**Background**
Home owners and small hotels want the look of a long open fire in rooms without a flue or gas. The product is a built-in linear water-vapour electric fireplace: lit mist behind glass, on one side of a wall. Installers set it on the floor, connect it and close the wall round its window. A custom sheet-metal and welding shop will build 200 a year. It has no moulding presses, and can commission two moulding tools at most, for parts up to 550 mm long.

**Goals**
- Clear view at least 1,450 x 330 mm.
- Flames at least 1,300 mm end to end, with no gap over 100 mm.
- 100 N of decorative stones beside the flames.
- Washing of all water-holding parts every two weeks from the room, with one hand tool. The window weighs 15 kg at most. With the stones off, the way to these parts opens with one hand at 60 N or less and stays open.
- Pumps, fans, valves and the like replaceable without opening the wall.
- Control from a single-gang wall box (screws 83.3 mm apart) at the end of a 2 m cable run.

**Constraints**
- Recess 2,050 long, 1,100 high, 480 mm deep, including the window surround. Wall lining 25 mm thick.
- Mass 230 kg at most; hoisted upright by two shackles with 20 mm pins.
- Floor up to 12 mm out of level; secured against tipping.
- The wall has a low air inlet of 500 cm² free area and a high outlet of 1,000 cm². The product's own inlet and outlet must be no smaller.
- Supply 120 V on a 15 A circuit, 12 A continuous at most, through 1/2 in conduit.
- Water through 1/4 in (6.35 mm) tube at up to 4 bar; drain 3/4 in NPT. Air gap at the fill at least 20 mm.
- No single stuck valve or level sensor may wet the room. With the drain blocked as well, water must still stay off mains parts.

# The design

**What the wall leaves me**

Once the wall is closed, the window is the only way in. Everything that gets dirty or wears out must come out through it, and everything that leaks must be caught below it. So I stack the product: an open base frame on the floor, a trough hung inside it for water and electrics, a firebox above with the window, and a vented hood on top. It comes to 1829 x 991 x 426 mm. A closed cabinet down to the floor would need its own air openings and would hide the pipe joints. The open frame avoids both.

The frame is 50 x 50 x 3 square tube in one section with square cuts, sawn and MIG welded in a jig. Strength does not set the size. Hung from its ends at 204 kg, the body sees 2,000 N x 1,829 / 8 = 457 N·m, and the two upper rails alone would carry that at about 27 MPa. The 3 mm end walls run up past the body as lifting ears with 25 mm holes. Each takes 1,000 N, or 17 MPa in bearing on a 20 mm pin. Gussets brace the ears against an inward pull.

Four M10 feet level over 15 mm. They stand only 224 mm apart front to back, so about 2,000 x 112 / 991 = 226 N at the hood would tip the unit. Two brackets therefore bolt it to the floor. An end raised on its feet needs packing under its bracket.

**How many burners**

One long mist nozzle would give the most even flame, but no permitted moulding is that long. Two mouldings of 550 mm with a 100 mm gap reach only 1,200 mm. Three modules are the fewest that work. At 508 mm pitch, with 435 mm nozzle mouths, they give 1,451 mm end to end with 73 mm gaps. Three like modules also make 600 sets a year from just two tools, a sump and its cover, both in polypropylene with 2.5 mm walls and draft.

In each module a bought 24 V ultrasonic transducer lies in a cup in the sump floor. A litre of water then stands 20 mm over its disc; on the flat floor it would be 10 mm. A 40 mm fan blows filtered air into the covered sump. A baffle dips 4.5 mm into the lowest water, so most of the air has to cross the transducer before it spreads along the nozzle.

A 200 W finned heater behind the sump warms the air that lifts the mist. A bent shield leans this air against the nozzle and keeps it off the control box. Sixteen LEDs sit on a visor folded from the box's lid, tilted 15° toward the mist. The visor is also their heat sink.

**Air in and out**

The trough has six perforated screens, three in front and three behind, each with 272 holes of 8 mm: 820 cm² in all. The upper frame rails stand close in front of the top two of the eight rows, so I count only about 600 cm². The hood screen has 2,600 holes of 8 mm, 1,307 cm², under a V-shaped roof that turns the air to both sides and keeps debris out.

**Where the water can go**

One valve per sump would leave a stuck valve running for ever. I put a main valve ahead of the three fill valves, all normally closed, so either one backs up the other. Each has a 1 L/min regulator. The fill stem ends 25 mm above the sump's rim.

If a float sticks low, both valves stay open and the overflow takes the water. Its lip has a 13.4 mm bore, and as a weir it passes 1 L/min with about 4 mm of head; the rim is 22 mm higher. The water drops into the stainless trough, which falls 13 mm along its length to the 3/4 NPT coupling. If the drain is blocked too, a 20 mm hole in the trough's left end spills from 30 mm below the floors of the mains boxes. That water reaches the floor under the frame. It stays off the mains, which is all the brief asks of this double fault. Whether the buyer can live with a wet floor then, or wants a leak sensor that shuts the main valve, is still to be asked.

**Getting a hand to the sumps**

The stones lie on a 2 mm steel media plate that covers the trough. A loose plate 1,707 mm long would have to come out through a 1,714 mm opening past painted edges. I hinge it along the rear instead, on a strip screwed to a ledge. On free hinges it would drop when let go halfway, so I use three 1.5 N·m torque hinges. Plate, rim and ribs weigh about 6.3 kg and give 7.1 N·m about the pins. With 4.5 N·m of friction, on a 238 mm arm, the lift is 49 N at a tab bent up from the front edge. The plate stays put from about 50° up to its stop at 110°.

The glass is 6 mm tempered, taped into a bent steel frame; together they weigh about 13.5 kg. Two lower tabs stand in slots in the collar. The pane lies behind them, so the frame leans back on its screw blocks when its two screws are out.

To wash a sump, the owner turns off the power switch in the junction box's lid, so that no valve can open, parts two connectors, pulls the fill elbow from its grommet, presses the cover's two tabs, lifts out the cover, pulls the drain plug and lifts out the sump. Without a drain of its own, the sump would be carried out with 1 to 1.6 litres of water in it. Slopped over the left sump's end, that water would land on the mains switch and fuse in the junction box's lid. So a rubber plug closes a 12 mm hole in each sump's floor, above a 20 mm hole in the tray. Its knob reaches 34 mm above the floor, just out of the lowest water, and 1.6 litres run into the trough in about 50 s. A film of up to 3 mm, or 0.1 litre, may stay, 74 mm below the rim. A plug left out lets the fill run to the drain, as a stuck float does. The plug's pull and seal, and the splash below the heaters, are still to be tried with the sump full.

**Making and putting together**

Walls, hood, collar, floor and media plate are S235, laser cut, bent where needed, welded and powder coated. The trough, its ledges and its module rails are stainless 304, TIG welded and leak tested. Cut edges need deburring before coating. Control boxes, trays and shields are 1.2 mm galvanised sheet with one bend radius. Screens are punched. Fans, heaters, valves, transducers, hinges, fittings, threaded inserts, drain plugs and 60 W power supplies are bought. A module's low-voltage load is about 40 W.

The base frame is welded first, with the end walls on it. The trough, complete with its rails, screens and the firebox floor, is lowered between them, and panels, hood and collar are welded on round it. After coating, the water inlet, main valve, feed line and junction box go in through the window, in that order. Each module follows as sub-assemblies: control box, shield and heater, lid with lamps, tray with valve, then sump and cover. The sump's threaded insert is set by heat beforehand. The media plate and glass close it.

**Check against the brief**

- View: met, 1638 x 381 mm.
- Flames: length and gaps met, 1,451 and 73 mm; evenness along the nozzles to be tested.
- Stones, 100 N: to be tested. If 25 N reaches the rim along one side of the slot, 25 x 1,524 / 8 = 4,760 N·mm gives 23 MPa in the rim alone.
- Washing: met for sumps, for the cups under the transducers and for covers, whose fans must be kept dry, with one key for the glass screws and the transducers' tabs. A tapping screw in the tab would need a screwdriver as well, and a thread cut in polypropylene would soon wear; so the tab has the same M4 screw as the glass, in a threaded insert in a 10.4 mm boss. The drain plugs are to be tried. Not yet met for the trough: it drains, but its floor lies under trays whose cross-recessed screws need a second tool, so these screws must take the same key. Window met, about 13.5 kg. Plate met at 49 N with nominal hinges; 60 N would be reached at 2.4 N·m a hinge. The force on the cover's press tabs is to be tested.
- Replacement from the room: met. The parts are screwed, clipped or plugged, and pass the 1714 x 432 mm opening.
- Wall control: met, keypad holes 83.3 mm apart; its 3 m lead leaves about 2.3 m outside the trough.
- Recess: met, 1829 x 991 x 426 mm. Lining met, the collar projects 32 mm.
- Mass: met at the rated 204 kg. Shackles: the 20 mm pins fit the 25 mm holes, and a straight pull is met at 17 MPa. Slings drawn to one hook would also bend the 3 mm ears between their gussets; that must be worked out, or a spreader beam prescribed.
- Floor: met, 15 mm of levelling. Tipping not shown yet, even bolted down: beyond 226 N, each newton at the hood pulls the two brackets up with 991 / 112 = 8.8 N. The push to allow for must be agreed with the buyer, and the 3 mm brackets and their bolts worked out for it.
- Air: met, about 600 cm² in and 1,307 cm² out.
- Supply: met, 720 W / 120 V = 6 A, through a 1/2 in gland.
- Water: met; valves are rated 8 bar, tubes and fittings 10 bar. Drain met, 3/4 NPT. Air gap met, 25 mm.
- Single stuck valve or level sensor: met by the second valve and the overflow. Blocked drain as well: met for the mains parts.

Three temperatures are still to be measured: the power supplies, which stand in the inlet air behind the heat shields, the finishes near the heaters, and the polypropylene nozzles, against which the warm air leans.

design.py (build123d, millimetres) builds the pieces and their assembly, and ends with product, the parts list, where each made piece names the folder of its shop programs. Its other words: bodies: what moves as one, the first standing still; joins: how the copies of a body hold; joints: a tree, each at 0 in the pose drawn; holds_by: the pair that keeps a setting, or hand, or load; stops: copies that meet at the end of a range; cables: drawn only; order: each copy with the way it comes from, and how far; show: about six seconds of the product at work; comes_out: pulls right out; beside: lies by the product; carries: the load of its use; yearly: how many are made in a year; spec: the ratings, loads, sizes and flows of such a product. Part 1 of 3:

FILE: design.py
"""Built-in linear water-vapour fireplace: a welded steel enclosure round three mist modules."""
import math
from build123d import *

# Base frame
LENGTH, DEPTH, BASE_H, BODY_H = 1829, 394, 330, 889
TUBE, TUBE_WALL, TUBE_R = 50, 3, 3.5
POST_H, CROSS_L = BASE_H - 2 * TUBE, DEPTH - 2 * TUBE
POSTS_X = [(LENGTH - TUBE) * (k / 3 - 0.5) for k in range(4)]
RAILS_Y, RAILS_Z = [(TUBE - DEPTH) / 2, (DEPTH - TUBE) / 2], [TUBE / 2, BASE_H - TUBE / 2]
BOSS_AF, BOSS_H, BOSS_Z, FOOT_Y, FOOT_M, FOOT_PITCH, FOOT_TRAVEL = 32, 22, 16, 112, 10, 1.5, 30  # a foot levels over 15, then screws right out
ANCHOR, ANCHOR_HOLE = 50, 11
# Firebox, hood and window
PLATE, SHEET, MESH, THIN = 3, 2, 1.5, 1.2  # sheet thicknesses, each bent to an inner radius of the same size
INNER_L, WALL_H = LENGTH - 2 * PLATE, BODY_H - BASE_H
HOOD_L, HOOD_W, HOOD_H, ROOF_DIP, EAR_HOLE, EAR_HOLE_H = 1454, 203, 102, 24, 25, 64
OUTLET_HOLE, OUTLET_PITCH, OUTLET_COUNT, SCREEN_LAP = 8, (11, 9.5), (130, 20), 6
COLLAR_L, COLLAR_H, COLLAR_D, COLLAR_Z = 1727, 470, 32, 349
VIEW_L, VIEW_H, FRAME_GAP, FRAME_D = 1638, 381, 16, 14
FRAME_BACK = 6  # set back in the collar, the glass has its weight behind the lower tabs, and leans on the screw blocks
FRAME_L, FRAME_H, VIEW_Z, FACE_Y = COLLAR_L - 2 * FRAME_GAP, COLLAR_H - 2 * FRAME_GAP, COLLAR_Z + COLLAR_H / 2, -DEPTH / 2 - COLLAR_D
GLASS, GLASS_LAP, TAPE = 6, 21, 2
TAB_X, TAB_W, TONGUE_W, TONGUE_H, TAB_BACK, TAB_PLAY, FORK_W, BLOCK = 726, 50, 30, 7, 10, 1.5, 6.5, 12
TAB_H, BLOCK_L, BLOCK_Z = FRAME_GAP - PLATE, COLLAR_D - FRAME_BACK - TAB_BACK, COLLAR_Z + COLLAR_H - PLATE - BLOCK / 2
# Firebox floor and media plate
FLOOR_Z, WELL_L, WELL_W, PLATE_PLAY = 371, 1710, 274, 1.5
LEDGE_W, LEDGE_H, LEDGE_Y, END_LEDGE_L, WELD_GAP = 16, 10, 129, 120, 1.5
HINGE_X, HINGE_Y, SEAM, DOOR_OPEN = 575, 92, 2, 109.8
HINGES_X, MEDIA_SCREW_PITCH = (-HINGE_X, 0, HINGE_X), 40
MEDIA_SCREWS_X = [x + s * MEDIA_SCREW_PITCH / 2 for x in HINGES_X for s in (-1, 1)]
HINGE_L, HINGE_W, LEAF, KNUCKLE, KNUCKLE_L, PIN, HINGE_STUD_Y = 60, 40, 1.2, 8, 11.6, 4, 13  # the pin lies above the plate, so that the seam opens
DOOR_L, DOOR_EDGE, DOOR_Z = WELL_L - 2 * PLATE_PLAY, WELL_W / 2 - PLATE_PLAY, FLOOR_Z - SHEET
RIM_L, RIM_W, RIM_H, RIM_Y = 1524, 55, 25, 3
RIB_L, RIB_H, RIB_Y = 200, 20, -16  # ribs under the door
GRIP_L, GRIP_W, GRIP_H, GRIP_R = 60, 20, 20, 5  # lifting tab on the door's front edge, lower than the glass frame's edge
LEDGE_L = WELL_L - 2 * WELD_GAP
# Trough
TROUGH_TOP, TROUGH_LEFT, TROUGH_RIGHT = FLOOR_Z - PLATE, 214, 227  # its top, and its depth at each end
TROUGH_W, TROUGH_MID = WELL_W + 2 * SHEET, (TROUGH_LEFT + TROUGH_RIGHT) / 2
FALL = math.degrees(math.atan2(TROUGH_RIGHT - TROUGH_LEFT, WELL_L))
FIELD_L, FIELD_H, FIELD_Z, FIELDS_X = 435, 110, 255, [14 + 535 * k for k in (-1, 0, 1)]
INLET_HOLE, INLET_PITCH, INLET_COUNT = 8, (12.5, 12.5), (34, 8)
DRAIN_X, DRAIN_D, DRAIN_THREAD, DRAIN_BORE, DRAIN_L = 803, 35, 26.67, 24, 25  # half coupling 3/4 NPT
SPILL_AT, SPILL_D = (70, 185), 20  # a blocked drain spills here, below the mains boxes
# Burner: what follows lies inside the trough
MODULE, DECK_Z = 508, 205  # x of a module's parts is counted from its middle, and z from the deck
MODULES_X, BEARERS_X = [MODULE * k for k in (-1, 0, 1)], [MODULE * (k - 1.5) for k in range(4)]
BEARER_W, BEARER_T, BEARER_PITCH, TRAY_L = 80, 5, 60, 500
FIX_X = (MODULE - BEARER_PITCH) / 2
VALVE_Y, HEATER_Y, BOX_FIX_Y = -102, 26, 70
TRAY_FRONT, TRAY_BACK, TRAY_LIP, SHIELD_H = -122, 9, 14, 80
WALL, DRAFT, SHUT_OFF, ROOT_R = 2.5, 1.5, 3.5, 0.8
SUMP_L, SUMP_W, SUMP_H, SUMP_Y, SUMP_R, FLANGE = 452, 84, 80, -42, 10, (7, 4)
CUP_D, CUP_H, RAMP, RIB_T = 48, 10, 5, 1.8
TRANSDUCER_D, TRANSDUCER_H, KEEPER_X, KEEPER_L, KEEPER_W, KEEPER_Z = 46, 25, 30.5, 20, 9, -62
INSERT_D, INSERT_L, PLUG_AT, PLUG_D = 5.6, 8, (110, -15), 12  # threaded insert for the transducer's tab, and the sump's drain plug
OVERFLOW_AT, OVERFLOW_D, OVERFLOW_Z = (195, -15), 17, -22  # the standpipe's bore at its foot, and its lip
CATCH_W, CATCH_H, CATCH_PLAY, BARB, PRESS_H, STRAP_L, STRAP_W = 20, 14, 0.3, 1.2, 25, 44, 6
BAFFLE_Y, BAFFLE_T, BAFFLE_H, BAFFLE_L, PORT_L = 14, 2.2, 52, 436, 90  # it dips under the lowest water level
NOZZLE_L, NOZZLE_H, NOZZLE_FOOT, NOZZLE_MOUTH = 440, 95, (16, 37), (28, 34.5)  # inside faces, from the sump's middle
FAN_AT, FAN, FAN_T, FAN_PITCH, FAN_BORE, FAN_HUB, POCKET_H, FILTER_T = (150, -12), 40, 10, 32, 37.4, 21, 20, 6
FLOAT_AT, FLOAT_DROP, FLOAT_TRAVEL = (-90, -12), 62, 20  # low contact at 1 L, 20 over the disc; high contact 28 under the rim
FILL_AT, TOWER_D, TOWER_H, STEM_D, STEM_L = (-175, -14), 26, 36, 8, 20  # air gap: the stem ends 25 over the rim, and 47 over the overflow
LINK_L, LINK_H, LINK_Y, MIST_LINK_X, COVER_LINK_X = 30, 9, -22, 45, 85  # in-line connectors on the cover
HEATER_L, HEATER_Z, FIN, FIN_PITCH = 424, 27, 25, 10
FLUE_L, FLUE_Y, FLUE_KNEE, FLUE_TIP, FLUE_FLANGE = 424, 43, 50, (13, 112), 12
BOX, BOX_Y, BOX_FLANGE, DRIP_W, DRIP_H = (468, 70, 45), 88, 16, 4, 9
VENT_W, VENT_H, VENT_PITCH, VENTS = 8, 30, 14, 30
RISER_L, RISER_H, VISOR_W, VISOR_TILT = 456, 93, 40, 15
LEDS, LED_PITCH, LED_Y, LENS_D, LENS_H = 16, 28, -7, 16, 9.5
LEDS_AT = [(LED_PITCH * (k - (LEDS - 1) / 2), LED_Y) for k in range(LEDS)]
LAMP_L, LAMP_W, LAMP_HOLES, LAMP_PLUG = 450, 32, [(4 * LED_PITCH * (k - 1.5), 0) for k in range(4)], (-28, 7)
BOARD_L, BOARD_W, BOARD_T, BOARD_LIFT, BOARD_AT = 130, 52, 1.6, 8, (-72, -4)
BOARD_HOLES = [(i * (BOARD_L / 2 - 5), j * (BOARD_W / 2 - 5)) for i in (-1, 1) for j in (-1, 1)]
PLUG_PITCH, RELAY_TERMINAL, TERMINAL_PITCH = 2.5, (-56, 0), 7.5
JST_PITCH = {"XH": PLUG_PITCH, "PH": 2, "VH": 3.96}
# Middle, JST series and ways of each plug. Only plugs with one pin-out are alike, so that no lead can bring 24 V to a signal.
PLUGS = {"lamp": (-16, 20, "XH", 2), "mist": (0, 20, "XH", 2), "fan": (14, 20, "XH", 2), "fill": (28, 20, "XH", 2), "main": (42, 20, "XH", 2),
         "level": (-16, -20, "XH", 3), "link in": (0, -20, "PH", 3), "link out": (14, -20, "PH", 3), "keypad": (30, -20, "XH", 4), "supply": (56, 5.5, "VH", 2)}
SUPPLY_AT, SUPPLY_L, SUPPLY_W, SUPPLY_H, SUPPLY_PITCH = (100, -8), 162, 43, 32, 153
STRIP_AT, STRIP_PITCH, STUD_AT = (-170, 4), 8, (-204, -2)
GROMMET_X, GROMMET, SMALL_GROMMET, GROMMET_T, GROMMET_LIP = -70, (16, 12), (10, 7), 1.5, 2  # hole and bore
BUSH_Y, BUSH_Z, HEATER_LEAD_X, BUSH_D, BUSH_FLATS = 14, 27, -195, 12.7, 11.4
JUNCTION, JUNCTION_AT, EARTH_LEAD_X, JUNCTION_STUD = (130, 80, 55), (-815, -10), 48, (40, 15)
KNOCKOUT, GLAND_M = 22.2, 21  # 1/2 in trade size, for conduit or armoured cable
KEYPAD, KEYPAD_AT, KEYPAD_GLAND_AT, KEYPAD_GLAND_M = (115, 70, 12), (-700, -110), (-115, 232), 12  # it lies in the frame until it is screwed to the wall
KEY_L, KEY_W, KEY_PITCH, KEY_TRAVEL = 20, 30, 23, 1
WALL_BOX_PITCH = 83.3  # single-gang wall box, NEMA WD 6: two 6-32 screws, 3 9/32 in apart
BODY_STUD, DOOR_STUD, STUD_FLANGE, RING_T, RING_L = (-772, 110), (-780, 35), 1, 1.6, 14
DOOR_LOOP = (24, 6, 30), (30, 6, 74), (90, 2, 84), (104, -2, 100), (88, -6, 118)  # the door's earth lead is still slack with the door at its stop
SWITCH_AT, SWITCH_CUT, FUSE_AT, FUSE_M = (-35, 0), (19.2, 13), (25, 0), 12
# Service loops in the leads to fuse and switch let the junction's lid stand on edge while the terminals are wired
FUSE_LOOP = (0, -30, 8), (-40, -32, 8), (-50, -32, 17), (-40, -32, 26), (10, -28, 16)
SWITCH_LOOP = (-46, -4, 22), (-56, -12, 30), (-44, -22, 42), (5, -24, 40)
HOSE, HOSE_BORE, HOSE_R, HOSE_IN, LINE_Z = 6.35, 4.3, 25, 12, 177  # 1/4 in tube in push-fit sockets
VALVE_X, VALVE_L, VALVE_AXIS, VALVE_HOLES, TEE_X, TEE_ARM = -110, 56, 14, [(-19, -12.5), (19, 12.5)], -50, 17
INLET_Y, INLET_M, INLET_REACH, MAIN_Y = 100, 16, 22, 30
M3_CLEAR, M4_CLEAR, PILOT, SMALL_PILOT, STANDOFF_D, WASHER_T = 3.2, 4.5, 2.8, 2.3, 4.2, 0.5
UP, DOWN = (Align.CENTER, Align.CENTER, Align.MIN), (Align.CENTER, Align.CENTER, Align.MAX)
FLIP, TO_X, TO_FRONT, TURN = Rot(180, 0, 0), Rot(0, 90, 0), Rot(90, 0, 0), Rot(0, 0, 90)


def section(points, t, plane):
    """The cut through a bent sheet, from the corners of its middle line."""
    with BuildSketch(plane) as cut:
        with BuildLine():
            FilletPolyline(*points, radius=1.5 * t)
        trace(line_width=t)
    return cut.sketch


def plate(length, width, t, holes=(), d=0):
    with BuildPart() as p:
        with BuildSketch():
            Rectangle(length, width)
            if holes:
                with Locations(*holes):
                    Circle(d / 2, mode=Mode.SUBTRACT)
        extrude(amount=t)
    return p.part


def turned(*profile):
    with BuildPart() as p:
        with BuildSketch(Plane.XZ):
            Polygon(*profile, align=None)
        revolve(axis=Axis.Z)
    return p.part


# ---- Base frame

def make_tube(length):
    with BuildPart() as p:
        with BuildSketch():
            RectangleRounded(TUBE, TUBE, TUBE_R)
            offset(amount=-TUBE_WALL, mode=Mode.SUBTRACT)
        extrude(amount=length / 2, both=True)
    return p.part


def make_long_rail():
    return make_tube(LENGTH)


def make_cross_rail():
    return make_tube(CROSS_L)


def make_post():
    return make_tube(POST_H)


def make_nut(d, flats, height):
    with BuildPart() as p:
        with BuildSketch():
            RegularPolygon(flats / 2, 6, major_radius=False)
            Circle(d / 2, mode=Mode.SUBTRACT)
        extrude(amount=height)
    return p.part


def make_foot_boss():
    return make_nut(FOOT_M, BOSS_AF, BOSS_H)


def make_anchor_bracket():
    with BuildPart() as p:
        extrude(section([(PLATE / 2, ANCHOR - TUBE_R), (PLATE / 2, PLATE / 2), (ANCHOR, PLATE / 2)], PLATE, Plane.XZ), ANCHOR / 2, both=True)
        with Locations((0.6 * ANCHOR, 0)):
            Hole(ANCHOR_HOLE / 2)  # for a 3/8 in lag bolt
    return p.part


# ---- Firebox

def make_end_wall():
    with BuildPart() as p:
        with BuildSketch():
            Polygon((0, -WALL_H), (DEPTH / 2, -WALL_H), (DEPTH / 2, 0), (HOOD_W / 2, HOOD_H), (0, HOOD_H), align=None)
            mirror(about=Plane.YZ)
            with Locations((0, EAR_HOLE_H)):
                Circle(EAR_HOLE / 2, mode=Mode.SUBTRACT)
        extrude(amount=PLATE / 2, both=True)
    return p.part


def make_front_panel():
    with BuildPart() as p:
        with BuildSketch():
            Rectangle(INNER_L, WALL_H, align=(Align.CENTER, Align.MIN))
            with Locations((0, FLOOR_Z - BASE_H)):
                Rectangle(WELL_L + 2 * SHEET, VIEW_Z + FRAME_H / 2 - FLOOR_Z, align=(Align.CENTER, Align.MIN), mode=Mode.SUBTRACT)
        extrude(amount=PLATE)
    return p.part


def make_back_panel():
    back = (DEPTH - PLATE) / 2
    with BuildPart() as p:
        extrude(section([(PLATE - DEPTH / 2, -PLATE / 2), (back, -PLATE / 2), (back, -WALL_H)], PLATE, Plane.YZ), INNER_L / 2, both=True)
        Box(HOOD_L - 2 * PLATE - 2 * SCREEN_LAP, HOOD_W - 2 * SCREEN_LAP, 4 * PLATE, mode=Mode.SUBTRACT)
    return p.part


def make_gusset():
    with BuildPart() as p:
        with BuildSketch():
            Polygon((0, 0), (HOOD_H - PLATE, 0), (0, HOOD_H), align=None)
        extrude(amount=PLATE / 2, both=True)
    return p.part


ROOF_LINE = [(-HOOD_W / 2, HOOD_H - PLATE / 2), (0, HOOD_H - PLATE / 2 - ROOF_DIP), (HOOD_W / 2, HOOD_H - PLATE / 2)]


def make_hood_roof():
    with BuildPart() as p:
        extrude(section(ROOF_LINE, PLATE, Plane.YZ), HOOD_L / 2, both=True)
    return p.part


def make_hood_end():
    under = PLATE / 2 / math.cos(math.atan2(ROOF_DIP, HOOD_W / 2))
    with BuildPart() as p:
        with BuildSketch():
            Polygon((-HOOD_W / 2, 0), (HOOD_W / 2, 0), *[(y, z - under) for y, z in reversed(ROOF_LINE)], align=None)
        extrude(amount=PLATE / 2, both=True)
    return p.part


def make_screen(length, width, d, pitch, count, stagger):
    holes = [Wire.make_circle(d / 2).moved(Pos(pitch[0] * (i - (count[0] - 1) / 2 + stagger * (j % 2 - 0.5) / 2), pitch[1] * (j - (count[1] - 1) / 2)))
             for i in range(count[0]) for j in range(count[1])]
    with BuildPart() as p:
        extrude(Face(Wire.make_rect(length, width), holes), MESH, dir=(0, 0, 1), clean=False)
    return p.part


OUTLET_SCREEN = (HOOD_L - 2 * PLATE, HOOD_W, OUTLET_HOLE, OUTLET_PITCH, OUTLET_COUNT, True)
INLET_SCREEN = (FIELD_L, FIELD_H, INLET_HOLE, INLET_PITCH, INLET_COUNT, False)


def make_outlet_screen():
    return make_screen(*OUTLET_SCREEN)


def make_inlet_screen():
    return make_screen(*INLET_SCREEN)


def make_firebox_floor():
    with BuildPart() as p:
        with BuildSketch():
            Rectangle(INNER_L, DEPTH - 2 * PLATE)
            Rectangle(WELL_L, WELL_W, mode=Mode.SUBTRACT)
        extrude(amount=PLATE)
    return p.part


# ---- Window

def make_collar_head():
    return plate(COLLAR_L, COLLAR_D, PLATE)


def make_collar_side():
    return plate(COLLAR_H - 2 * PLATE, COLLAR_D, PLATE)


def make_collar_sill():
    with BuildPart() as p:
        Box(COLLAR_L, COLLAR_D, PLATE, align=UP)
        with Locations((0, TAB_BACK - (PLATE + COLLAR_D) / 2)), GridLocations(2 * TAB_X, 0, 2, 1):
            Box(TONGUE_W + 4, PLATE + 1.2, PLATE, align=UP, mode=Mode.SUBTRACT)
    return p.part


def make_screw_block():
    return plate(BLOCK, BLOCK, BLOCK_L, [(0, 0)], 4)


def make_glass_frame():
    with BuildPart() as p:
        for span, run, plane in ((FRAME_L, FRAME_H, Plane.XZ), (FRAME_H, FRAME_L, Plane.YZ)):
            edge = (span - SHEET) / 2
            extrude(section([(-edge, FRAME_D), (-edge, SHEET / 2), (edge, SHEET / 2), (edge, FRAME_D)], SHEET, plane), run / 2 - 3 * SHEET, both=True)
        Box(VIEW_L, VIEW_H, SHEET, align=UP, mode=Mode.SUBTRACT)
    return p.part


def make_lower_tab():
    with BuildPart() as p:
        with BuildSketch():
            Rectangle(TAB_W, TAB_H, align=(Align.CENTER, Align.MIN))
            Trapezoid(TONGUE_W, TONGUE_H, 75, align=(Align.CENTER, Align.MIN), rotation=180)
        extrude(amount=PLATE)
    return p.part


def make_upper_tab():
    """Forked round its screw, to take up the frame's scatter in height, and 2.3 in the pitch of the two screws."""
    r = BLOCK / 2 - TAB_PLAY
    with BuildPart() as p:
        with BuildSketch() as outline:
            with Locations((0, r)):
                Rectangle(TONGUE_W / 2 + r, TAB_H - TAB_PLAY, align=(Align.CENTER, Align.MAX))
            fillet(outline.vertices().group_by(Axis.Y)[-1], r)
            SlotCenterPoint((0, r / 2), (0, -TAB_PLAY / 2), FORK_W, mode=Mode.SUBTRACT)
        extrude(amount=PLATE)
    return p.part


def make_glazing_tape():
    with BuildPart() as p:
        with BuildSketch():
            Rectangle(VIEW_L + 2 * GLASS_LAP, VIEW_H + 2 * GLASS_LAP)
            Rectangle(VIEW_L + 2 * TAPE, VIEW_H + 2 * TAPE, mode=Mode.SUBTRACT)
        extrude(amount=TAPE)
    return p.part


# ---- Media plate

def media_sheet(edge, slot):
    """The sheet between the seam and a long edge of the well, notched for the hinges' knuckles."""
    seam = math.copysign(SEAM / 2, edge)
    with BuildPart() as p:
        with BuildSketch():
            with Locations((0, (seam + edge) / 2)):
                Rectangle(DOOR_L, abs(edge - seam))
            with GridLocations(HINGE_X, 0, len(HINGES_X), 1):
                Rectangle(HINGE_L + SEAM, KNUCKLE + SEAM, mode=Mode.SUBTRACT)
            with Locations(*[(x, math.copysign(HINGE_STUD_Y, edge)) for x in MEDIA_SCREWS_X]):
                Circle(2, mode=Mode.SUBTRACT)
            if slot:
                with Locations((0, RIM_Y - HINGE_Y)):
                    Rectangle(RIM_L - 2 * SHEET, RIM_W - 2 * SHEET, mode=Mode.SUBTRACT)
            else:
                with Locations(*[(x, LEDGE_Y - HINGE_Y) for x in MEDIA_SCREWS_X]):
                    Circle((M4_CLEAR + 0.5) / 2, mode=Mode.SUBTRACT)
        extrude(amount=SHEET)
    return p.part


def make_media_door():
    """The lifting tab is bent up from its front edge, between two reliefs that the front ledge closes from below."""
    edge, root, lip = -DOOR_EDGE - HINGE_Y, 3 * SHEET, GRIP_H + SHEET / 2
    with BuildPart() as p:
        add(media_sheet(edge, True))
        with BuildSketch(), Locations((0, edge)):
            Rectangle(GRIP_L, 2 * root)
            with GridLocations(GRIP_L + SHEET, 0, 2, 1):
                SlotOverall(2 * root, SHEET, rotation=90)
        extrude(amount=SHEET, mode=Mode.SUBTRACT)
        extrude(section([(edge + root, SHEET / 2), (edge + SHEET / 2, SHEET / 2), (edge + SHEET / 2, lip), (edge - GRIP_W, lip)], SHEET, Plane.YZ), GRIP_L / 2, both=True)
        fillet(p.edges().filter_by(Axis.Z).group_by(Axis.Y)[0], GRIP_R)
    return p.part


def make_media_strip():
    return media_sheet(DOOR_EDGE - HINGE_Y, False)


def make_mist_rim():
    """Half of the upstand that keeps stones out of the slot."""
    x, y = (RIM_L - SHEET) / 2, (RIM_W - SHEET) / 2
    with BuildPart() as p:
        extrude(section([(-RIM_L / 2, -y), (x, -y), (x, RIM_W / 2 - SHEET)], SHEET, Plane.XY), RIM_H, dir=(0, 0, 1))
    return p.part


def make_door_rib():
    """Ties the two sides of the slot together, between two nozzles."""
    return plate(PLATE, RIB_L, RIB_H)


def make_ledge():
    return plate(LEDGE_L, LEDGE_W, LEDGE_H, [(x, 0) for x in MEDIA_SCREWS_X], 4)


def make_front_ledge():
    return plate(LEDGE_L, LEDGE_W, LEDGE_H)


def make_end_ledge():
    return plate(END_LEDGE_L, LEDGE_W, LEDGE_H)


# ---- Trough

TROUGH_FLOOR = Pos(0, 0, -TROUGH_MID) * Rot(0, FALL, 0)

def make_trough():
    y, top = (TROUGH_W - SHEET) / 2, TROUGH_RIGHT + TUBE
    with BuildPart() as p:
        extrude(section([(-y, top), (-y, SHEET / 2), (y, SHEET / 2), (y, top)], SHEET, Plane(TROUGH_FLOOR * Plane.YZ.location)), LENGTH / 2, both=True)
        Box(WELL_L, DEPTH, top, align=DOWN, mode=Mode.INTERSECT)
        with Locations(*[(x, 0, FIELD_Z - TROUGH_TOP) for x in FIELDS_X]):
            Box(FIELD_L - 2 * SCREEN_LAP, DEPTH, FIELD_H - 2 * SCREEN_LAP, mode=Mode.SUBTRACT)
        with Locations(TROUGH_FLOOR * Pos(DRAIN_X, 0)):
            Hole(DRAIN_BORE / 2)
    return p.part


def trough_end(depth, *holes):
    with BuildPart() as p:
        with BuildSketch() as outline:
            Rectangle(TROUGH_W, depth, align=(Align.CENTER, Align.MAX))
            fillet(outline.vertices().group_by(Axis.Y)[0], 2 * SHEET)
            for y, z, d in holes:
                with Locations((y, z - TROUGH_TOP)):
                    Circle(d / 2, mode=Mode.SUBTRACT)
        extrude(amount=SHEET / 2, both=True)
    return p.part


def make_trough_left_end():
    return trough_end(TROUGH_LEFT, (JUNCTION_AT[1], DECK_Z + BUSH_Z, KNOCKOUT), (*KEYPAD_GLAND_AT, KEYPAD_GLAND_M + 0.5), (*SPILL_AT, SPILL_D))

def make_trough_right_end():
    return trough_end(TROUGH_RIGHT, (INLET_Y, LINE_Z, INLET_M + 0.5))


BEARER_HOLES = [(i * BEARER_PITCH / 2, j * y) for i in (-1, 1) for j in (-1, 1) for y in (VALVE_Y, HEATER_Y, BOX_FIX_Y)]


def make_bearer():
    """Symmetric, so that it is welded in either way round. Its holes are tapped M4."""
    return plate(BEARER_W, WELL_W, BEARER_T, BEARER_HOLES, 4)


def make_valve_shelf():
    return plate(BEARER_W, 2 * INLET_REACH, BEARER_T, VALVE_HOLES, 3)


# ---- Mist module

SEATS = [((0, 0), CUP_D / 2 + WALL), (OVERFLOW_AT, OVERFLOW_D / 2 + 2)]  # what stands out under the sump, with its radius


def make_tray():
    """Carries sump and fill valve; its tall rear wall shields them from the heater."""
    front, back = TRAY_FRONT + THIN / 2, TRAY_BACK - THIN / 2
    with BuildPart() as p:
        extrude(section([(front, TRAY_LIP), (front, THIN / 2), (back, THIN / 2), (back, SHIELD_H)], THIN, Plane.YZ), TRAY_L / 2, both=True)
        with BuildSketch():
            for ((x, y), r), play in zip(SEATS, (1.5, 4)):
                with Locations((x, SUMP_Y + y)):
                    RectangleRounded(2 * (r + RAMP) + play, 2 * (r + RAMP) + 1.5, r + RAMP)
            with Locations((-FIX_X, VALVE_Y), (FIX_X, VALVE_Y)):
                SlotOverall(M4_CLEAR + 3, M4_CLEAR + 1)
            with Locations((VALVE_X, VALVE_Y)), Locations(*VALVE_HOLES):
                Circle(PILOT / 2)
            with Locations((TEE_X - TEE_ARM / 2, VALVE_Y)):
                SlotOverall(2.5 * TEE_ARM, TEE_ARM + 3)
            with Locations((PLUG_AT[0], SUMP_Y + PLUG_AT[1])):
                Circle(PLUG_D / 2 + 4)  # lets the sump drain into the trough
        extrude(amount=THIN, mode=Mode.SUBTRACT)
    return p.part


CATCH_X = SUMP_L / 2 + FLANGE[0]


def roots(part, z):
    """The edges along which walls and bosses stand on the flat face at this height."""
    face = max(part.faces().filter_by(Plane.XY).filter_by_position(Axis.Z, z - 0.1, z + 0.1), key=lambda f: f.area)
    return [edge for wire in face.inner_wires() for edge in wire.edges()]


def overflow_bore():
    with BuildPart() as p:
        with BuildSketch(Plane.XY.offset(-SUMP_H - CUP_H)), Locations(OVERFLOW_AT):
            Circle(OVERFLOW_D / 2)
        extrude(amount=SUMP_H + CUP_H + OVERFLOW_Z, taper=DRAFT)
    return p.part


def make_sump():
    """Drawn from its rim down. The transducer's cup and the foot of the overflow set it in the tray, one way round only."""
    floor = WALL - SUMP_H
    with BuildPart() as p:
        with BuildSketch():
            RectangleRounded(SUMP_L, SUMP_W, SUMP_R)
        extrude(amount=-SUMP_H, taper=DRAFT)
        fillet(p.edges().group_by(Axis.Z)[0], 1.5 * WALL)
        with BuildSketch():
            RectangleRounded(SUMP_L + 2 * FLANGE[0], SUMP_W + 2 * FLANGE[1], SUMP_R + FLANGE[1])
        extrude(amount=-WALL)
        with BuildSketch(Plane.XY.offset(-WALL)), GridLocations(2 * CATCH_X - WALL, 0, 2, 1):
            Rectangle(WALL, CATCH_W + 4)  # catches for the cover's hooks
        extrude(amount=WALL - CATCH_H, taper=0.5)
        for at, r in SEATS:
            with BuildSketch(Plane.XY.offset(-SUMP_H)), Locations(at):
                Circle(r)
            extrude(amount=-CUP_H, taper=DRAFT)
        fillet(roots(p.part, -WALL) + roots(p.part, -SUMP_H), ROOT_R)
        for at, r in SEATS:
            with BuildPart():  # four ramps lead it into the tray's hole
                for z, reach, t in ((-SUMP_H, r + RAMP, RIB_T), (-SUMP_H - CUP_H, r - 0.5, RIB_T - 0.4)):
                    with BuildSketch(Plane.XY.offset(z)), Locations(at):
                        Rectangle(2 * reach, t)
                        Rectangle(t, 2 * reach)
                loft(ruled=True)
        with BuildPart(mode=Mode.SUBTRACT) as hollow:
            with BuildSketch():
                RectangleRounded(SUMP_L - 2 * WALL, SUMP_W - 2 * WALL, SUMP_R - WALL)
            extrude(amount=floor, taper=DRAFT)
            fillet(hollow.edges().group_by(Axis.Z)[0], WALL / 2)
            with BuildSketch(Plane.XY.offset(floor)), Locations(OVERFLOW_AT):
                Circle(OVERFLOW_D / 2 + 2)
            extrude(amount=OVERFLOW_Z - floor, taper=DRAFT, mode=Mode.SUBTRACT)
            with BuildSketch(Plane.XY.offset(floor)), Locations((KEEPER_X, 0)):
                Circle(INSERT_D / 2 + 2.4)  # boss for the transducer's tab
            extrude(amount=KEEPER_Z - floor, taper=0.5, mode=Mode.SUBTRACT)
            fillet(roots(hollow.part, floor), ROOT_R)
            with BuildSketch(Plane.XY.offset(floor + 1)):
                Circle(CUP_D / 2)
            extrude(amount=-CUP_H - 1, taper=DRAFT)
            fillet(hollow.edges().group_by(Axis.Z)[0], ROOT_R)
        with Locations((KEEPER_X, 0, KEEPER_Z)):
            Hole(INSERT_D / 2, 14)
        with Locations(PLUG_AT):
            Hole(PLUG_D / 2)
        add(overflow_bore(), mode=Mode.SUBTRACT)
    return p.part


def make_transducer_tab():
    with BuildPart() as p:
        with BuildSketch():
            with Locations(((KEEPER_W - KEEPER_L) / 2, 0)):
                SlotOverall(KEEPER_L, KEEPER_W)
            Circle(M4_CLEAR / 2, mode=Mode.SUBTRACT)
        extrude(amount=SHEET)
    return p.part


def nozzle(grow):
    """The nozzle's inside, or with a wall added, its outside."""
    with BuildPart() as p:
        for z, (y0, y1) in ((0, NOZZLE_FOOT), (NOZZLE_H, NOZZLE_MOUTH)):
            with BuildSketch(Plane.XY.offset(z)), Locations((0, (y0 + y1) / 2)):
                RectangleRounded(NOZZLE_L + 2 * grow - 2 * z * math.tan(math.radians(DRAFT)), y1 - y0 + 2 * grow, WALL / 2 + grow)
        loft(ruled=True)
    return p.part


def tower_bore():
    with BuildPart() as p:
        with BuildSketch(), Locations(FILL_AT):
            Circle(TOWER_D / 2 - WALL)
        extrude(amount=TOWER_H - GROMMET_T, taper=DRAFT)
    return p.part


def hook_window():
    """The opening over a hook, through which the mould forms its barb."""
    with BuildPart() as p:
        for z, x0, x1, w in ((-CATCH_H - CATCH_PLAY, -BARB - 1, 0.1, CATCH_W), (WALL, -BARB - 2, 1, CATCH_W + 2)):
            with BuildSketch(Plane.XY.offset(z)), Locations((CATCH_X + (x0 + x1) / 2, 0)):
                Rectangle(x1 - x0, w)
        loft(ruled=True)
    return p.part


FAN_SCREWS = [(FAN_AT[0] + s * FAN_PITCH / 2, FAN_AT[1] + s * FAN_PITCH / 2) for s in (-1, 1)]


def make_sump_cover():
    """A cover turned round lands with it on the overflow."""
    tip, lip = -CATCH_H - 5, 2 * WALL + 1
    with BuildPart() as p:
        with BuildSketch():
            RectangleRounded(2 * (CATCH_X + 1 + STRAP_W), SUMP_W + 2 * FLANGE[1], SUMP_R)
        extrude(amount=WALL)
        add(nozzle(WALL))
        with BuildSketch(Plane.XY.offset(WALL)), Locations(FAN_AT):
            RectangleRounded(FAN + 5.5, FAN + 5.5, 4)  # pocket for fan and filter
        extrude(amount=POCKET_H, taper=0.5)
        with BuildSketch(), Locations(*FAN_SCREWS):
            Circle(3)  # bosses for the fan's screws
        extrude(amount=-7, taper=0.5)
        with BuildSketch(Plane.XY.offset(WALL)), Locations(FILL_AT):
            Circle(TOWER_D / 2)
        extrude(amount=TOWER_H - WALL, taper=DRAFT)
        with BuildSketch(Plane.XY.offset(WALL)), PolarLocations(CATCH_X, 2), Locations((2 + WALL / 2, 0), (-BARB - 3 - WALL / 2, 0)):
            Rectangle(WALL, CATCH_W)  # a tab that is pressed inward to free the hook, and its stop
        extrude(amount=PRESS_H - WALL, taper=0.5)
        with BuildSketch(), Locations((0, BAFFLE_Y)), GridLocations((BAFFLE_L + PORT_L) / 2, 0, 2, 1):
            Rectangle((BAFFLE_L - PORT_L) / 2, BAFFLE_T)
        extrude(amount=-BAFFLE_H, taper=0.5)
        fillet(roots(p.part, WALL) + roots(p.part, 0), ROOT_R)
        with BuildSketch():  # lip that enters the sump
            RectangleRounded(SUMP_L - lip, SUMP_W - lip, SUMP_R - lip / 2)
            offset(amount=-1.5, mode=Mode.SUBTRACT)
        extrude(amount=-3)
        with BuildPart() as hooks:
            with BuildSketch(Plane.XZ), Locations((CATCH_X, 0)):
                Polygon((-BARB, 0), (-BARB, -CATCH_H - CATCH_PLAY - 1), (1, tip), (2, tip), (3, 0), align=None)
            extrude(amount=CATCH_W, both=True)
            with BuildSketch():
                Rectangle(TRAY_L, CATCH_W)
            extrude(amount=tip, taper=SHUT_OFF, mode=Mode.INTERSECT)
            mirror(about=Plane.YZ)
        add([hook_window(), hook_window().rotate(Axis.Z, 180)], mode=Mode.SUBTRACT)
        with BuildSketch(), PolarLocations(CATCH_X - 0.5, 2):
            SlotOverall(STRAP_L, 3.2, rotation=90)  # frees the strap that twists between tab and hook
        extrude(amount=WALL, mode=Mode.SUBTRACT)
        with BuildSketch(Plane.XY.offset(WALL + POCKET_H)), Locations(FAN_AT):
            RectangleRounded(FAN + 1.2, FAN + 1.2, 2)
        extrude(amount=-POCKET_H, taper=0.5, mode=Mode.SUBTRACT)
        with BuildSketch(Plane.XY.offset(WALL + POCKET_H)), Locations((FAN_AT[0] - FAN / 2, FAN_AT[1])):
            Rectangle(10, 5)  # notch for the fan's leads
        extrude(amount=-POCKET_H, taper=DRAFT, mode=Mode.SUBTRACT)
        add([nozzle(0), tower_bore()], mode=Mode.SUBTRACT)
        for at, d in ((FAN_AT, FAN_BORE), (FLOAT_AT, 8.5), (FILL_AT, SMALL_GROMMET[0]), *[(at, SMALL_PILOT) for at in FAN_SCREWS]):
            with Locations(at):
                Hole(d / 2)
        with Locations((0, -SUMP_W / 2)):
            Box(4, 2 * SUMP_R + 4, 4 * WALL, mode=Mode.SUBTRACT)  # slot for the transducer's lead
    return p.part


def make_fan_filter():
    with BuildPart() as p:
        with BuildSketch():
            RectangleRounded(FAN + 2.5, FAN + 2.5, 3)  # squeezed into its pocket
        extrude(amount=FILTER_T)
    return p.part


def make_heat_shield():
    """The heater's flue: it leans the warm air against the nozzle, while cool air rises behind it past the box and the lamps."""
    front, back = FLUE_Y - FLUE_FLANGE, FLUE_Y - 3 * THIN
    with BuildPart() as p:
        extrude(section([(front, THIN / 2), (FLUE_Y, THIN / 2), (FLUE_Y, FLUE_KNEE), FLUE_TIP], THIN, Plane.YZ), FLUE_L / 2, both=True)
        with Locations((HEATER_LEAD_X, FLUE_Y)):
            Box(1.5 * FIN, 6 * THIN, FLUE_KNEE - 8, align=UP, mode=Mode.SUBTRACT)  # clears the heater's leads
        with BuildSketch():
            with Locations((0, (front + back) / 2)):
                Rectangle(2 * FIX_X, back - front)
            with Locations((-FIX_X, HEATER_Y), (FIX_X, HEATER_Y)):
                Rectangle(2 * FIX_X - FLUE_L - 2, 2 * (back - HEATER_Y))  # feet, under the heater's
                SlotOverall(M4_CLEAR + 3, M4_CLEAR + 1, mode=Mode.SUBTRACT)
        extrude(amount=THIN)
    return p.part


def open_box(length, width, height):
    """A folded box with a flange for the lid at each end."""
    x, y, top = (length - THIN) / 2, (width - THIN) / 2, height - THIN / 2
    end = [(x, THIN / 2), (x, top), (length / 2 + BOX_FLANGE, top)]
    with BuildPart() as p:
        extrude(section([(-u, v) for u, v in reversed(end)] + end, THIN, Plane.XZ), width / 2 - 3 * THIN, both=True)
        extrude(section([(-y, height), (-y, THIN / 2), (y, THIN / 2), (y, height)], THIN, Plane.YZ), length / 2 - 3 * THIN, both=True)
        with Locations((0, 0, 3 * THIN)), GridLocations(0, 2 * y, 1, 2):
            Box(length, THIN, height - 3 * THIN, align=UP)  # the long walls close the corners
        with Locations(*lid_screws(length)):
            Hole(PILOT / 2)
    return p.part


def lid_screws(length):
    return [(s * (length + BOX_FLANGE + THIN) / 2, 0) for s in (-1, 1)]


def wall_place(x, y, nx, ny):
    """A place on the outside of a box's wall, with z pointing out."""
    return Plane((x, y, BUSH_Z), x_dir=(0, 0, 1), z_dir=(nx, ny, 0)).location


def bush_hole():
    with BuildPart() as p:
        Cylinder(BUSH_D / 2, 4 * THIN)
        Box(BUSH_D, BUSH_FLATS, 4 * THIN, mode=Mode.INTERSECT)
    return p.part


BOX_BUSHES = [wall_place(-BOX[0] / 2, BUSH_Y, -1, 0), wall_place(HEATER_LEAD_X, -BOX[1] / 2, 0, -1), wall_place(BOX[0] / 2, BUSH_Y, 1, 0)]
BOX_GROMMET = wall_place(GROMMET_X, BOX[1] / 2, 0, 1)
BOARD_POSTS = [(BOARD_AT[0] + x, BOARD_AT[1] + y) for x, y in BOARD_HOLES]
SUPPLY_SCREWS = [(SUPPLY_AT[0] + s * SUPPLY_PITCH / 2, SUPPLY_AT[1]) for s in (-1, 1)]
STRIP_SCREWS = [(0, -STRIP_PITCH / 2), (0, STRIP_PITCH / 2)]
JUNCTION_BUSH, JUNCTION_GLAND = wall_place(JUNCTION[0] / 2, 0, 1, 0), wall_place(0, JUNCTION[1] / 2, 0, 1)
JUNCTION_GROMMET = wall_place(EARTH_LEAD_X, -JUNCTION[1] / 2, 0, -1)
JUNCTION_SCREWS = [(y - JUNCTION_AT[1], JUNCTION_AT[0] - BEARERS_X[0] + BEARER_PITCH / 2) for y in (-HEATER_Y, HEATER_Y)]


def make_control_box():
    with BuildPart() as p:
        add(open_box(*BOX))
        with BuildSketch():
            with Locations((0, BOX_FIX_Y - BOX_Y)), GridLocations(2 * FIX_X, 0, 2, 1):
                SlotOverall(M4_CLEAR + 2, M4_CLEAR + 1)
            with Locations(*BOARD_POSTS):
                Circle(STANDOFF_D / 2)
            with Locations(*SUPPLY_SCREWS):
                Circle(PILOT / 2)
            with Locations(STRIP_AT), Locations(*STRIP_SCREWS):
                Circle(0.85)
            with Locations(STUD_AT):
                Circle(2)
        extrude(amount=THIN, mode=Mode.SUBTRACT)
        with Locations(*BOX_BUSHES):
            add(bush_hole(), mode=Mode.SUBTRACT)
        with Locations(BOX_GROMMET):
            Cylinder(GROMMET[0] / 2, 4 * THIN, mode=Mode.SUBTRACT)
        xs = [VENT_PITCH * (k - (VENTS - 1) / 2) for k in range(VENTS)]
        rear, front = [x for x in xs if abs(x - GROMMET_X) > VENT_PITCH], [x for x in xs if x > 0]
        for y, row in ((BOX[1] / 2, rear), (THIN - BOX[1] / 2, front)):  # vents: air from the trough's rear inlet crosses the power supply
            with BuildSketch(Plane.XZ.offset(-y)), Locations(*[(x, BOX[2] / 2 + THIN) for x in row]):
                SlotOverall(VENT_H, VENT_W, rotation=90)
            extrude(amount=THIN, mode=Mode.SUBTRACT)
    return p.part


RISER_Y = -BOX[1] / 2 - 1.5 * THIN
VISOR = Pos(0, RISER_Y, RISER_H) * Rot(VISOR_TILT, 0, 0) * Pos(0, -VISOR_W + LAMP_W / 2 + 2, THIN / 2)  # top face, under the lamp board


def make_control_lid():
    """Shuts the box, sheds drips clear of its vents and grommet, and rises to a visor that aims and cools the lamps."""
    tilt, eaves = math.radians(VISOR_TILT), BOX[1] / 2 + DRIP_W
    with BuildPart() as p:
        extrude(section([(eaves, -DRIP_H), (eaves, THIN / 2), (RISER_Y, THIN / 2), (RISER_Y, RISER_H),
                         (RISER_Y - VISOR_W * math.cos(tilt), RISER_H - VISOR_W * math.sin(tilt))], THIN, Plane.YZ), RISER_L / 2, both=True)
        with Locations((0, THIN / 2)):
            Box(BOX[0] + 2 * BOX_FLANGE, BOX[1] - THIN, THIN, align=UP)
        with Locations(*lid_screws(BOX[0])):
            Hole(M4_CLEAR / 2)
        with Locations(VISOR), Locations(*LAMP_HOLES):
            Cylinder(SMALL_PILOT / 2, 4 * THIN, mode=Mode.SUBTRACT)
    return p.part


def make_control_board():
    return plate(BOARD_L, BOARD_W, BOARD_T, BOARD_HOLES, M3_CLEAR)


def make_lamp_board():
    return plate(LAMP_L, LAMP_W, BOARD_T, LAMP_HOLES, M3_CLEAR)


def make_junction_box():
    with BuildPart() as p:
        add(open_box(*JUNCTION))
        with BuildSketch():
            with Locations(*JUNCTION_SCREWS):
                Circle(M4_CLEAR / 2 + 0.5)
            with Locations(TURN), Locations(*STRIP_SCREWS):
                Circle(0.85)
            with Locations(JUNCTION_STUD):
                Circle(2)
        extrude(amount=THIN, mode=Mode.SUBTRACT)
        with Locations(JUNCTION_BUSH):
            add(bush_hole(), mode=Mode.SUBTRACT)
        with Locations(JUNCTION_GLAND):
            Cylinder(KNOCKOUT / 2, 4 * THIN, mode=Mode.SUBTRACT)
        with Locations(JUNCTION_GROMMET):
            Cylinder(SMALL_GROMMET[0] / 2, 4 * THIN, mode=Mode.SUBTRACT)
    return p.part


def make_junction_lid():
    with BuildPart() as p:
        with BuildSketch():
            RectangleRounded(JUNCTION[0] + 2 * BOX_FLANGE, JUNCTION[1], 3)
            with Locations(*lid_screws(JUNCTION[0])):
                Circle(M4_CLEAR / 2, mode=Mode.SUBTRACT)
            with Locations(SWITCH_AT):
                Rectangle(*SWITCH_CUT, mode=Mode.SUBTRACT)
            with Locations(FUSE_AT):
                Circle(FUSE_M / 2 + 0.2, mode=Mode.SUBTRACT)
        extrude(amount=THIN)
    return p.part


# ---- Bought parts, to their outer sizes

def make_screw(d, length, head, height):
    with BuildPart() as p:
        add(turned((0, -length), (0.38 * d, -length), (d / 2, 0.12 * d - length), (d / 2, 0), (head / 2, 0), (head / 2, 0.4 * height), (0.3 * head, height), (0, height)))
        with Locations(Pos(0, 0, height), Pos(0, 0, height) * TURN):
            Box(head / 2, head / 8, height, mode=Mode.SUBTRACT)
    return p.part


def make_foot():
    with BuildPart() as p:
        add(turned((0, 0), (15, 0), (15, 4), (10, 7), (FOOT_M / 2, 7), (FOOT_M / 2, 44), (0, 44)))
        with Locations((0, 0, 7)):
            add(make_nut(FOOT_M, 17, 7))
    return p.part


def make_hinge_leaf(side):
    """The rear leaf (side 1) has three knuckles and the pin, the front leaf two knuckles that grip it."""
    with BuildPart() as p:
        with Locations((0, side * (HINGE_W + KNUCKLE + 0.4) / 4, -KNUCKLE / 2)):
            Box(HINGE_L, (HINGE_W - KNUCKLE - 0.4) / 2, LEAF, align=UP)
        with GridLocations(0.4 * HINGE_L, 0, 3 if side > 0 else 2, 1):
            Cylinder(KNUCKLE / 2, KNUCKLE_L, rotation=(0, 90, 0))
            with Locations((0, side * KNUCKLE / 2, -KNUCKLE / 2)):
                Box(KNUCKLE_L, KNUCKLE, LEAF, align=UP)
        Cylinder(PIN / 2 + 0.05 * (side < 0), 0.8 * HINGE_L + KNUCKLE_L, rotation=(0, 90, 0), mode=Mode.ADD if side > 0 else Mode.SUBTRACT)
        with Locations((0, side * HINGE_STUD_Y)), GridLocations(MEDIA_SCREW_PITCH, 0, 2, 1):
            Hole(M4_CLEAR / 2)
    return p.part


def make_lock_nut():
    with BuildPart() as p:
        add(make_nut(4, 7, 3.2))
        add(turned((2, 3.2), (3.3, 3.2), (2.8, 5), (2, 5)))
    return p.part


def make_grommet(hole, bore):
    """The panel's outer face lies on z = 0."""
    r, rim, lip = hole / 2, hole / 2 + 1.5, GROMMET_LIP
    return turned((bore / 2, lip), (rim, lip), (rim, 0), (r, 0), (r, -GROMMET_T), (rim, -GROMMET_T), (rim, -GROMMET_T - lip), (bore / 2, -GROMMET_T - lip))

def make_gland(d, bore, flats, thread, height):
    with BuildPart() as p:
        add(turned((bore / 2, -thread), (d / 2, -thread), (d / 2, 0), (flats / 2 - 0.5, 0), (flats / 2 - 0.5, 0.7 * height), (bore / 2 + 2, height), (bore / 2, height)))
        add(make_nut(bore, flats, 0.2 * height))
    return p.part


def make_link(poles):
    """Plug and socket as they are mated, along y."""
    with BuildPart() as p:
        Box(PLUG_PITCH * poles + 4, LINK_L, LINK_H - 2, align=UP)
        Box(4, LINK_L / 2, LINK_H, align=UP)  # latch
    return p.part


def make_keypad():
    with BuildPart() as p:
        with BuildSketch():
            RectangleRounded(*KEYPAD[:2], 4)
        extrude(amount=KEYPAD[2])
        chamfer(p.edges().group_by(Axis.Z)[-1], 2)
        with Locations((0, 0, KEYPAD[2])):
            with GridLocations(KEY_PITCH, 0, 3, 1):
                Box(KEY_L + 0.4, KEY_W + 0.4, 3 + KEY_TRAVEL, align=DOWN, mode=Mode.SUBTRACT)
            with GridLocations(WALL_BOX_PITCH, 0, 2, 1):
                Hole(2)  # for the screws of a single-gang wall box
    return p.part


def make_ring_terminal():
    with BuildPart() as p:
        with BuildSketch():
            Circle(4)
            Rectangle(RING_L - 6, 4, align=(Align.MIN, Align.CENTER))
            Circle(2.15, mode=Mode.SUBTRACT)
        extrude(amount=RING_T)
        with Locations(Pos(RING_L, 0, 2.2) * TO_X):
            Cylinder(2.1, 7, align=DOWN)
    return p.part


def make_heater():
    with BuildPart() as p:
        with Locations((0, 0, HEATER_Z)):
            Cylinder(4.25, HEATER_L, rotation=(0, 90, 0))
            with Locations((FIN_PITCH, 0)), GridLocations(FIN_PITCH, 0, 36, 1):
                Box(0.5, FIN, FIN)
            with Locations((HEATER_LEAD_X, 0)):
                Box(FIN, FIN - 3, FIN - 3)  # terminal head with thermostat and thermal fuse
        for s in (-1, 1):
            extrude(section([(s * HEATER_L / 2, HEATER_Z + 8), (s * HEATER_L / 2, MESH / 2), (s * (FIX_X + 8), MESH / 2)], MESH, Plane.XZ), FIN / 2, both=True)
        with GridLocations(2 * FIX_X, 0, 2, 1):
            Hole(M4_CLEAR / 2 + 0.5)
    return p.part

def make_fan_frame():
    with BuildPart() as p:
        with BuildSketch():
            RectangleRounded(FAN, FAN, 3.4)
            Circle(FAN_BORE / 2, mode=Mode.SUBTRACT)
            with GridLocations(FAN_PITCH, FAN_PITCH, 2, 2):
                Circle(1.75, mode=Mode.SUBTRACT)
        extrude(amount=FAN_T)
        Cylinder(FAN_HUB / 2, 2, align=UP)
        with PolarLocations((FAN_HUB + FAN_BORE) / 4, 3):
            Box(10, 3, 2, align=UP)
        Cylinder(1.5, FAN_T - 2, align=UP)
    return p.part


def make_fan_rotor():
    with BuildPart() as p:
        with Locations((0, 0, 6)):
            Cylinder(FAN_HUB / 2, 7)
            with PolarLocations(13.5, 7):
                Box(8, 8, 0.8, rotation=(40, 0, 0))
        Cylinder(1.55, FAN_T - 1.95, align=UP, mode=Mode.SUBTRACT)
    return p.part


def make_float_stem():
    return turned((0, -FLOAT_DROP), (6, -FLOAT_DROP), (6, 2 - FLOAT_DROP), (4, 2 - FLOAT_DROP), (4, 22 + FLOAT_TRAVEL - FLOAT_DROP),
                  (6, 22 + FLOAT_TRAVEL - FLOAT_DROP), (6, -3), (8, -3), (8, 0), (4, 0), (4, 12), (0, 12))


def make_valve():
    with BuildPart() as p:
        add(plate(48, 34, 2, VALVE_HOLES, 4))
        Cylinder(12, 26, align=UP)
        with Locations((0, 0, 26)):
            Box(26, 26, 26, align=UP)
        with Locations((0, 0, 52)), GridLocations(10, 0, 2, 1):
            Box(0.8, 6.3, 8, align=UP)
        with Locations(Pos(0, 0, VALVE_AXIS) * TO_X):
            Cylinder(7.5, VALVE_L)
            Cylinder(HOSE_BORE / 2, VALVE_L, mode=Mode.SUBTRACT)
            with Locations((0, 0, (VALVE_L - HOSE_IN) / 2), (0, 0, (HOSE_IN - VALVE_L) / 2)):
                Cylinder(HOSE / 2, HOSE_IN, mode=Mode.SUBTRACT)
    return p.part


def make_fitting(*ports, bulkhead=False, stem=False):
    """A push-fit fitting with a socket along the z of each port, and a bulkhead's spigot or a plain stem along x."""
    with BuildPart() as p:
        Box(14, 14, 14)
        with Locations(*ports):
            Cylinder(6.9, TEE_ARM, align=UP)
        if bulkhead:
            add(turned((0, 0), (6, 0), (6, INLET_REACH - 3), (INLET_M / 2 + 3, INLET_REACH - 3), (INLET_M / 2 + 3, INLET_REACH), (INLET_M / 2, INLET_REACH), (INLET_M / 2, INLET_REACH + 9), (0, INLET_REACH + 9)), rotation=(0, 90, 0))
            with Locations(TO_X):
                Cylinder(HOSE_BORE / 2, INLET_REACH, align=UP, mode=Mode.SUBTRACT)
                with Locations((0, 0, INLET_REACH + 9)):
                    Cylinder(HOSE / 2, HOSE_IN, align=DOWN, mode=Mode.SUBTRACT)
        if stem:
            with Locations(TO_X):
                Cylinder(STEM_D / 2, STEM_L, align=UP)
                Cylinder(HOSE_BORE / 2, STEM_L, align=UP, mode=Mode.SUBTRACT)
        Box(HOSE_BORE + 0.2, HOSE_BORE + 0.2, HOSE_BORE + 0.2, mode=Mode.SUBTRACT)
        with Locations(*ports):
            Cylinder(HOSE_BORE / 2, TEE_ARM, align=UP, mode=Mode.SUBTRACT)
            with Locations((0, 0, TEE_ARM)):
                Cylinder(HOSE / 2, HOSE_IN, align=DOWN, mode=Mode.SUBTRACT)
    return p.part


def make_hose(*points):
    with BuildPart() as p:
        with BuildLine() as path:
            FilletPolyline(*points, radius=HOSE_R) if len(points) > 2 else Line(*points)
        with BuildSketch(Plane(points[0], z_dir=Vector(points[1]) - Vector(points[0]))):
            Circle(HOSE / 2)
            Circle(HOSE_BORE / 2, mode=Mode.SUBTRACT)
        sweep(path=path.line)
    return p.part


def make_power_supply():
    with BuildPart() as p:
        add(plate(SUPPLY_L, 0.6 * SUPPLY_W, 3, [(-SUPPLY_PITCH / 2, 0), (SUPPLY_PITCH / 2, 0)], 4))
        Box(SUPPLY_L - 18, SUPPLY_W, SUPPLY_H, align=UP)
    return p.part


def make_terminal_strip():
    with BuildPart() as p:
        Box(5, 21, 2.5, align=UP)
        with GridLocations(0, STRIP_PITCH, 1, 3):
            Box(16.5, 3.4, 6.4, align=UP)
            with GridLocations(10, 0, 2, 1):
                Cylinder(3, 13, align=UP)
        with Locations(*STRIP_SCREWS):
            Hole(1.35)
    return p.part


def make_bush(bore):
    with BuildPart() as p:
        add(turned((bore / 2, 6.6), (7.8, 6.6), (7.8, 0), (BUSH_D / 2 - 0.1, 0), (BUSH_D / 2 - 0.1, -THIN - 0.1), (BUSH_D / 2 + 0.5, -THIN - 0.1), (5.4, -9.9), (bore / 2, -9.9)))
        with GridLocations(0, BUSH_FLATS + 1.8, 1, 2):
            Box(2 * BUSH_D, 2, 10, align=DOWN, mode=Mode.SUBTRACT)
    return p.part


def make_switch_housing():
    with BuildPart() as p:
        Box(21, 15, 2, align=UP)
        Box(SWITCH_CUT[0] - 0.3, SWITCH_CUT[1] - 0.3, 12.5, align=DOWN)
        with BuildSketch(Plane.XZ):
            Polygon((-10.1, -THIN - 0.1), (-9.4, -8), (9.4, -8), (10.1, -THIN - 0.1), align=None)
        extrude(amount=3, both=True)
        with Locations((0, 0, -4.6)):
            Box(16.9, 11.3, 7, align=UP, mode=Mode.SUBTRACT)
        with Locations(Pos(0, 0, 1) * TO_FRONT):
            Cylinder(0.65, 12.2, mode=Mode.SUBTRACT)
        with Locations((0, 0, -12.5), (7, 0, -12.5)):
            Box(0.8, 4.8, 7.5, align=DOWN)
    return p.part


def make_switch_rocker():
    with BuildPart() as p:
        with BuildSketch(Plane.XZ):
            Polygon((0, 1.3), (-7.6, 2.7), (-7.6, -2), (7.6, -2), (7.6, 2.7), align=None)
        extrude(amount=5.5, both=True)
        Cylinder(0.6, 12.1, rotation=(90, 0, 0))
    return p.part


# ---- Places

SIDES = (-1, 1)
ACROSS = Plane.YZ.location
GLAZING = Pos(0, FACE_Y + FRAME_BACK, VIEW_Z) * Rot(-90, 0, 0)
UPPER_TABS = [Pos(s * TAB_X, -DEPTH / 2 - BLOCK_L, BLOCK_Z) * TO_FRONT for s in SIDES]
FEET = [(s * (LENGTH / 2 - TUBE - BOSS_AF / 2), y) for s in SIDES for y in (-FOOT_Y, FOOT_Y)]
HINGE_Z = DOOR_Z - LEAF + KNUCKLE / 2
HINGE_STUDS = [Pos(x, HINGE_Y + s * HINGE_STUD_Y, FLOOR_Z) * FLIP for s in SIDES for x in MEDIA_SCREWS_X]
DECKS = [Pos(x, 0, DECK_Z) for x in MODULES_X]
SUMP, VALVE = Pos(0, SUMP_Y, THIN + SUMP_H), Pos(VALVE_X, VALVE_Y, THIN)
CASE = Pos(0, BOX_Y)
LID, BOARD, STRIP = CASE * Pos(0, 0, BOX[2]), CASE * Pos(*BOARD_AT, BOARD_LIFT), CASE * Pos(*STRIP_AT, THIN)
LAMP, SUPPLY, FAN_SEAT = LID * VISOR, CASE * Pos(*SUPPLY_AT, THIN), SUMP * Pos(*FAN_AT, WALL)
FLOAT, TRANSDUCER, KEEPER = SUMP * Pos(*FLOAT_AT), SUMP * Pos(0, 0, WALL - SUMP_H - CUP_H), SUMP * Pos(KEEPER_X, 0, KEEPER_Z)
TOWER, MIST_LINK, COVER_LINK = SUMP * Pos(*FILL_AT, TOWER_H), SUMP * Pos(MIST_LINK_X, LINK_Y, WALL), SUMP * Pos(COVER_LINK_X, LINK_Y, WALL)
MAINS = Pos(*JUNCTION_AT, DECK_Z) * TURN
MAINS_LID, MAINS_STRIP = MAINS * Pos(0, 0, JUNCTION[2] + THIN), MAINS * Pos(0, 0, THIN) * Rot(0, 0, -90)
MAIN_X = WELL_L / 2 - INLET_REACH
MAIN_VALVE, FILL = Pos(MAIN_X, MAIN_Y, LINE_Z - VALVE_AXIS) * TURN, TOWER * Pos(0, 0, GROMMET_LIP + 7) * TO_X
KEYPAD_GLAND = Pos(-WELL_L / 2 - SHEET, *KEYPAD_GLAND_AT) * Rot(0, -90, 0)
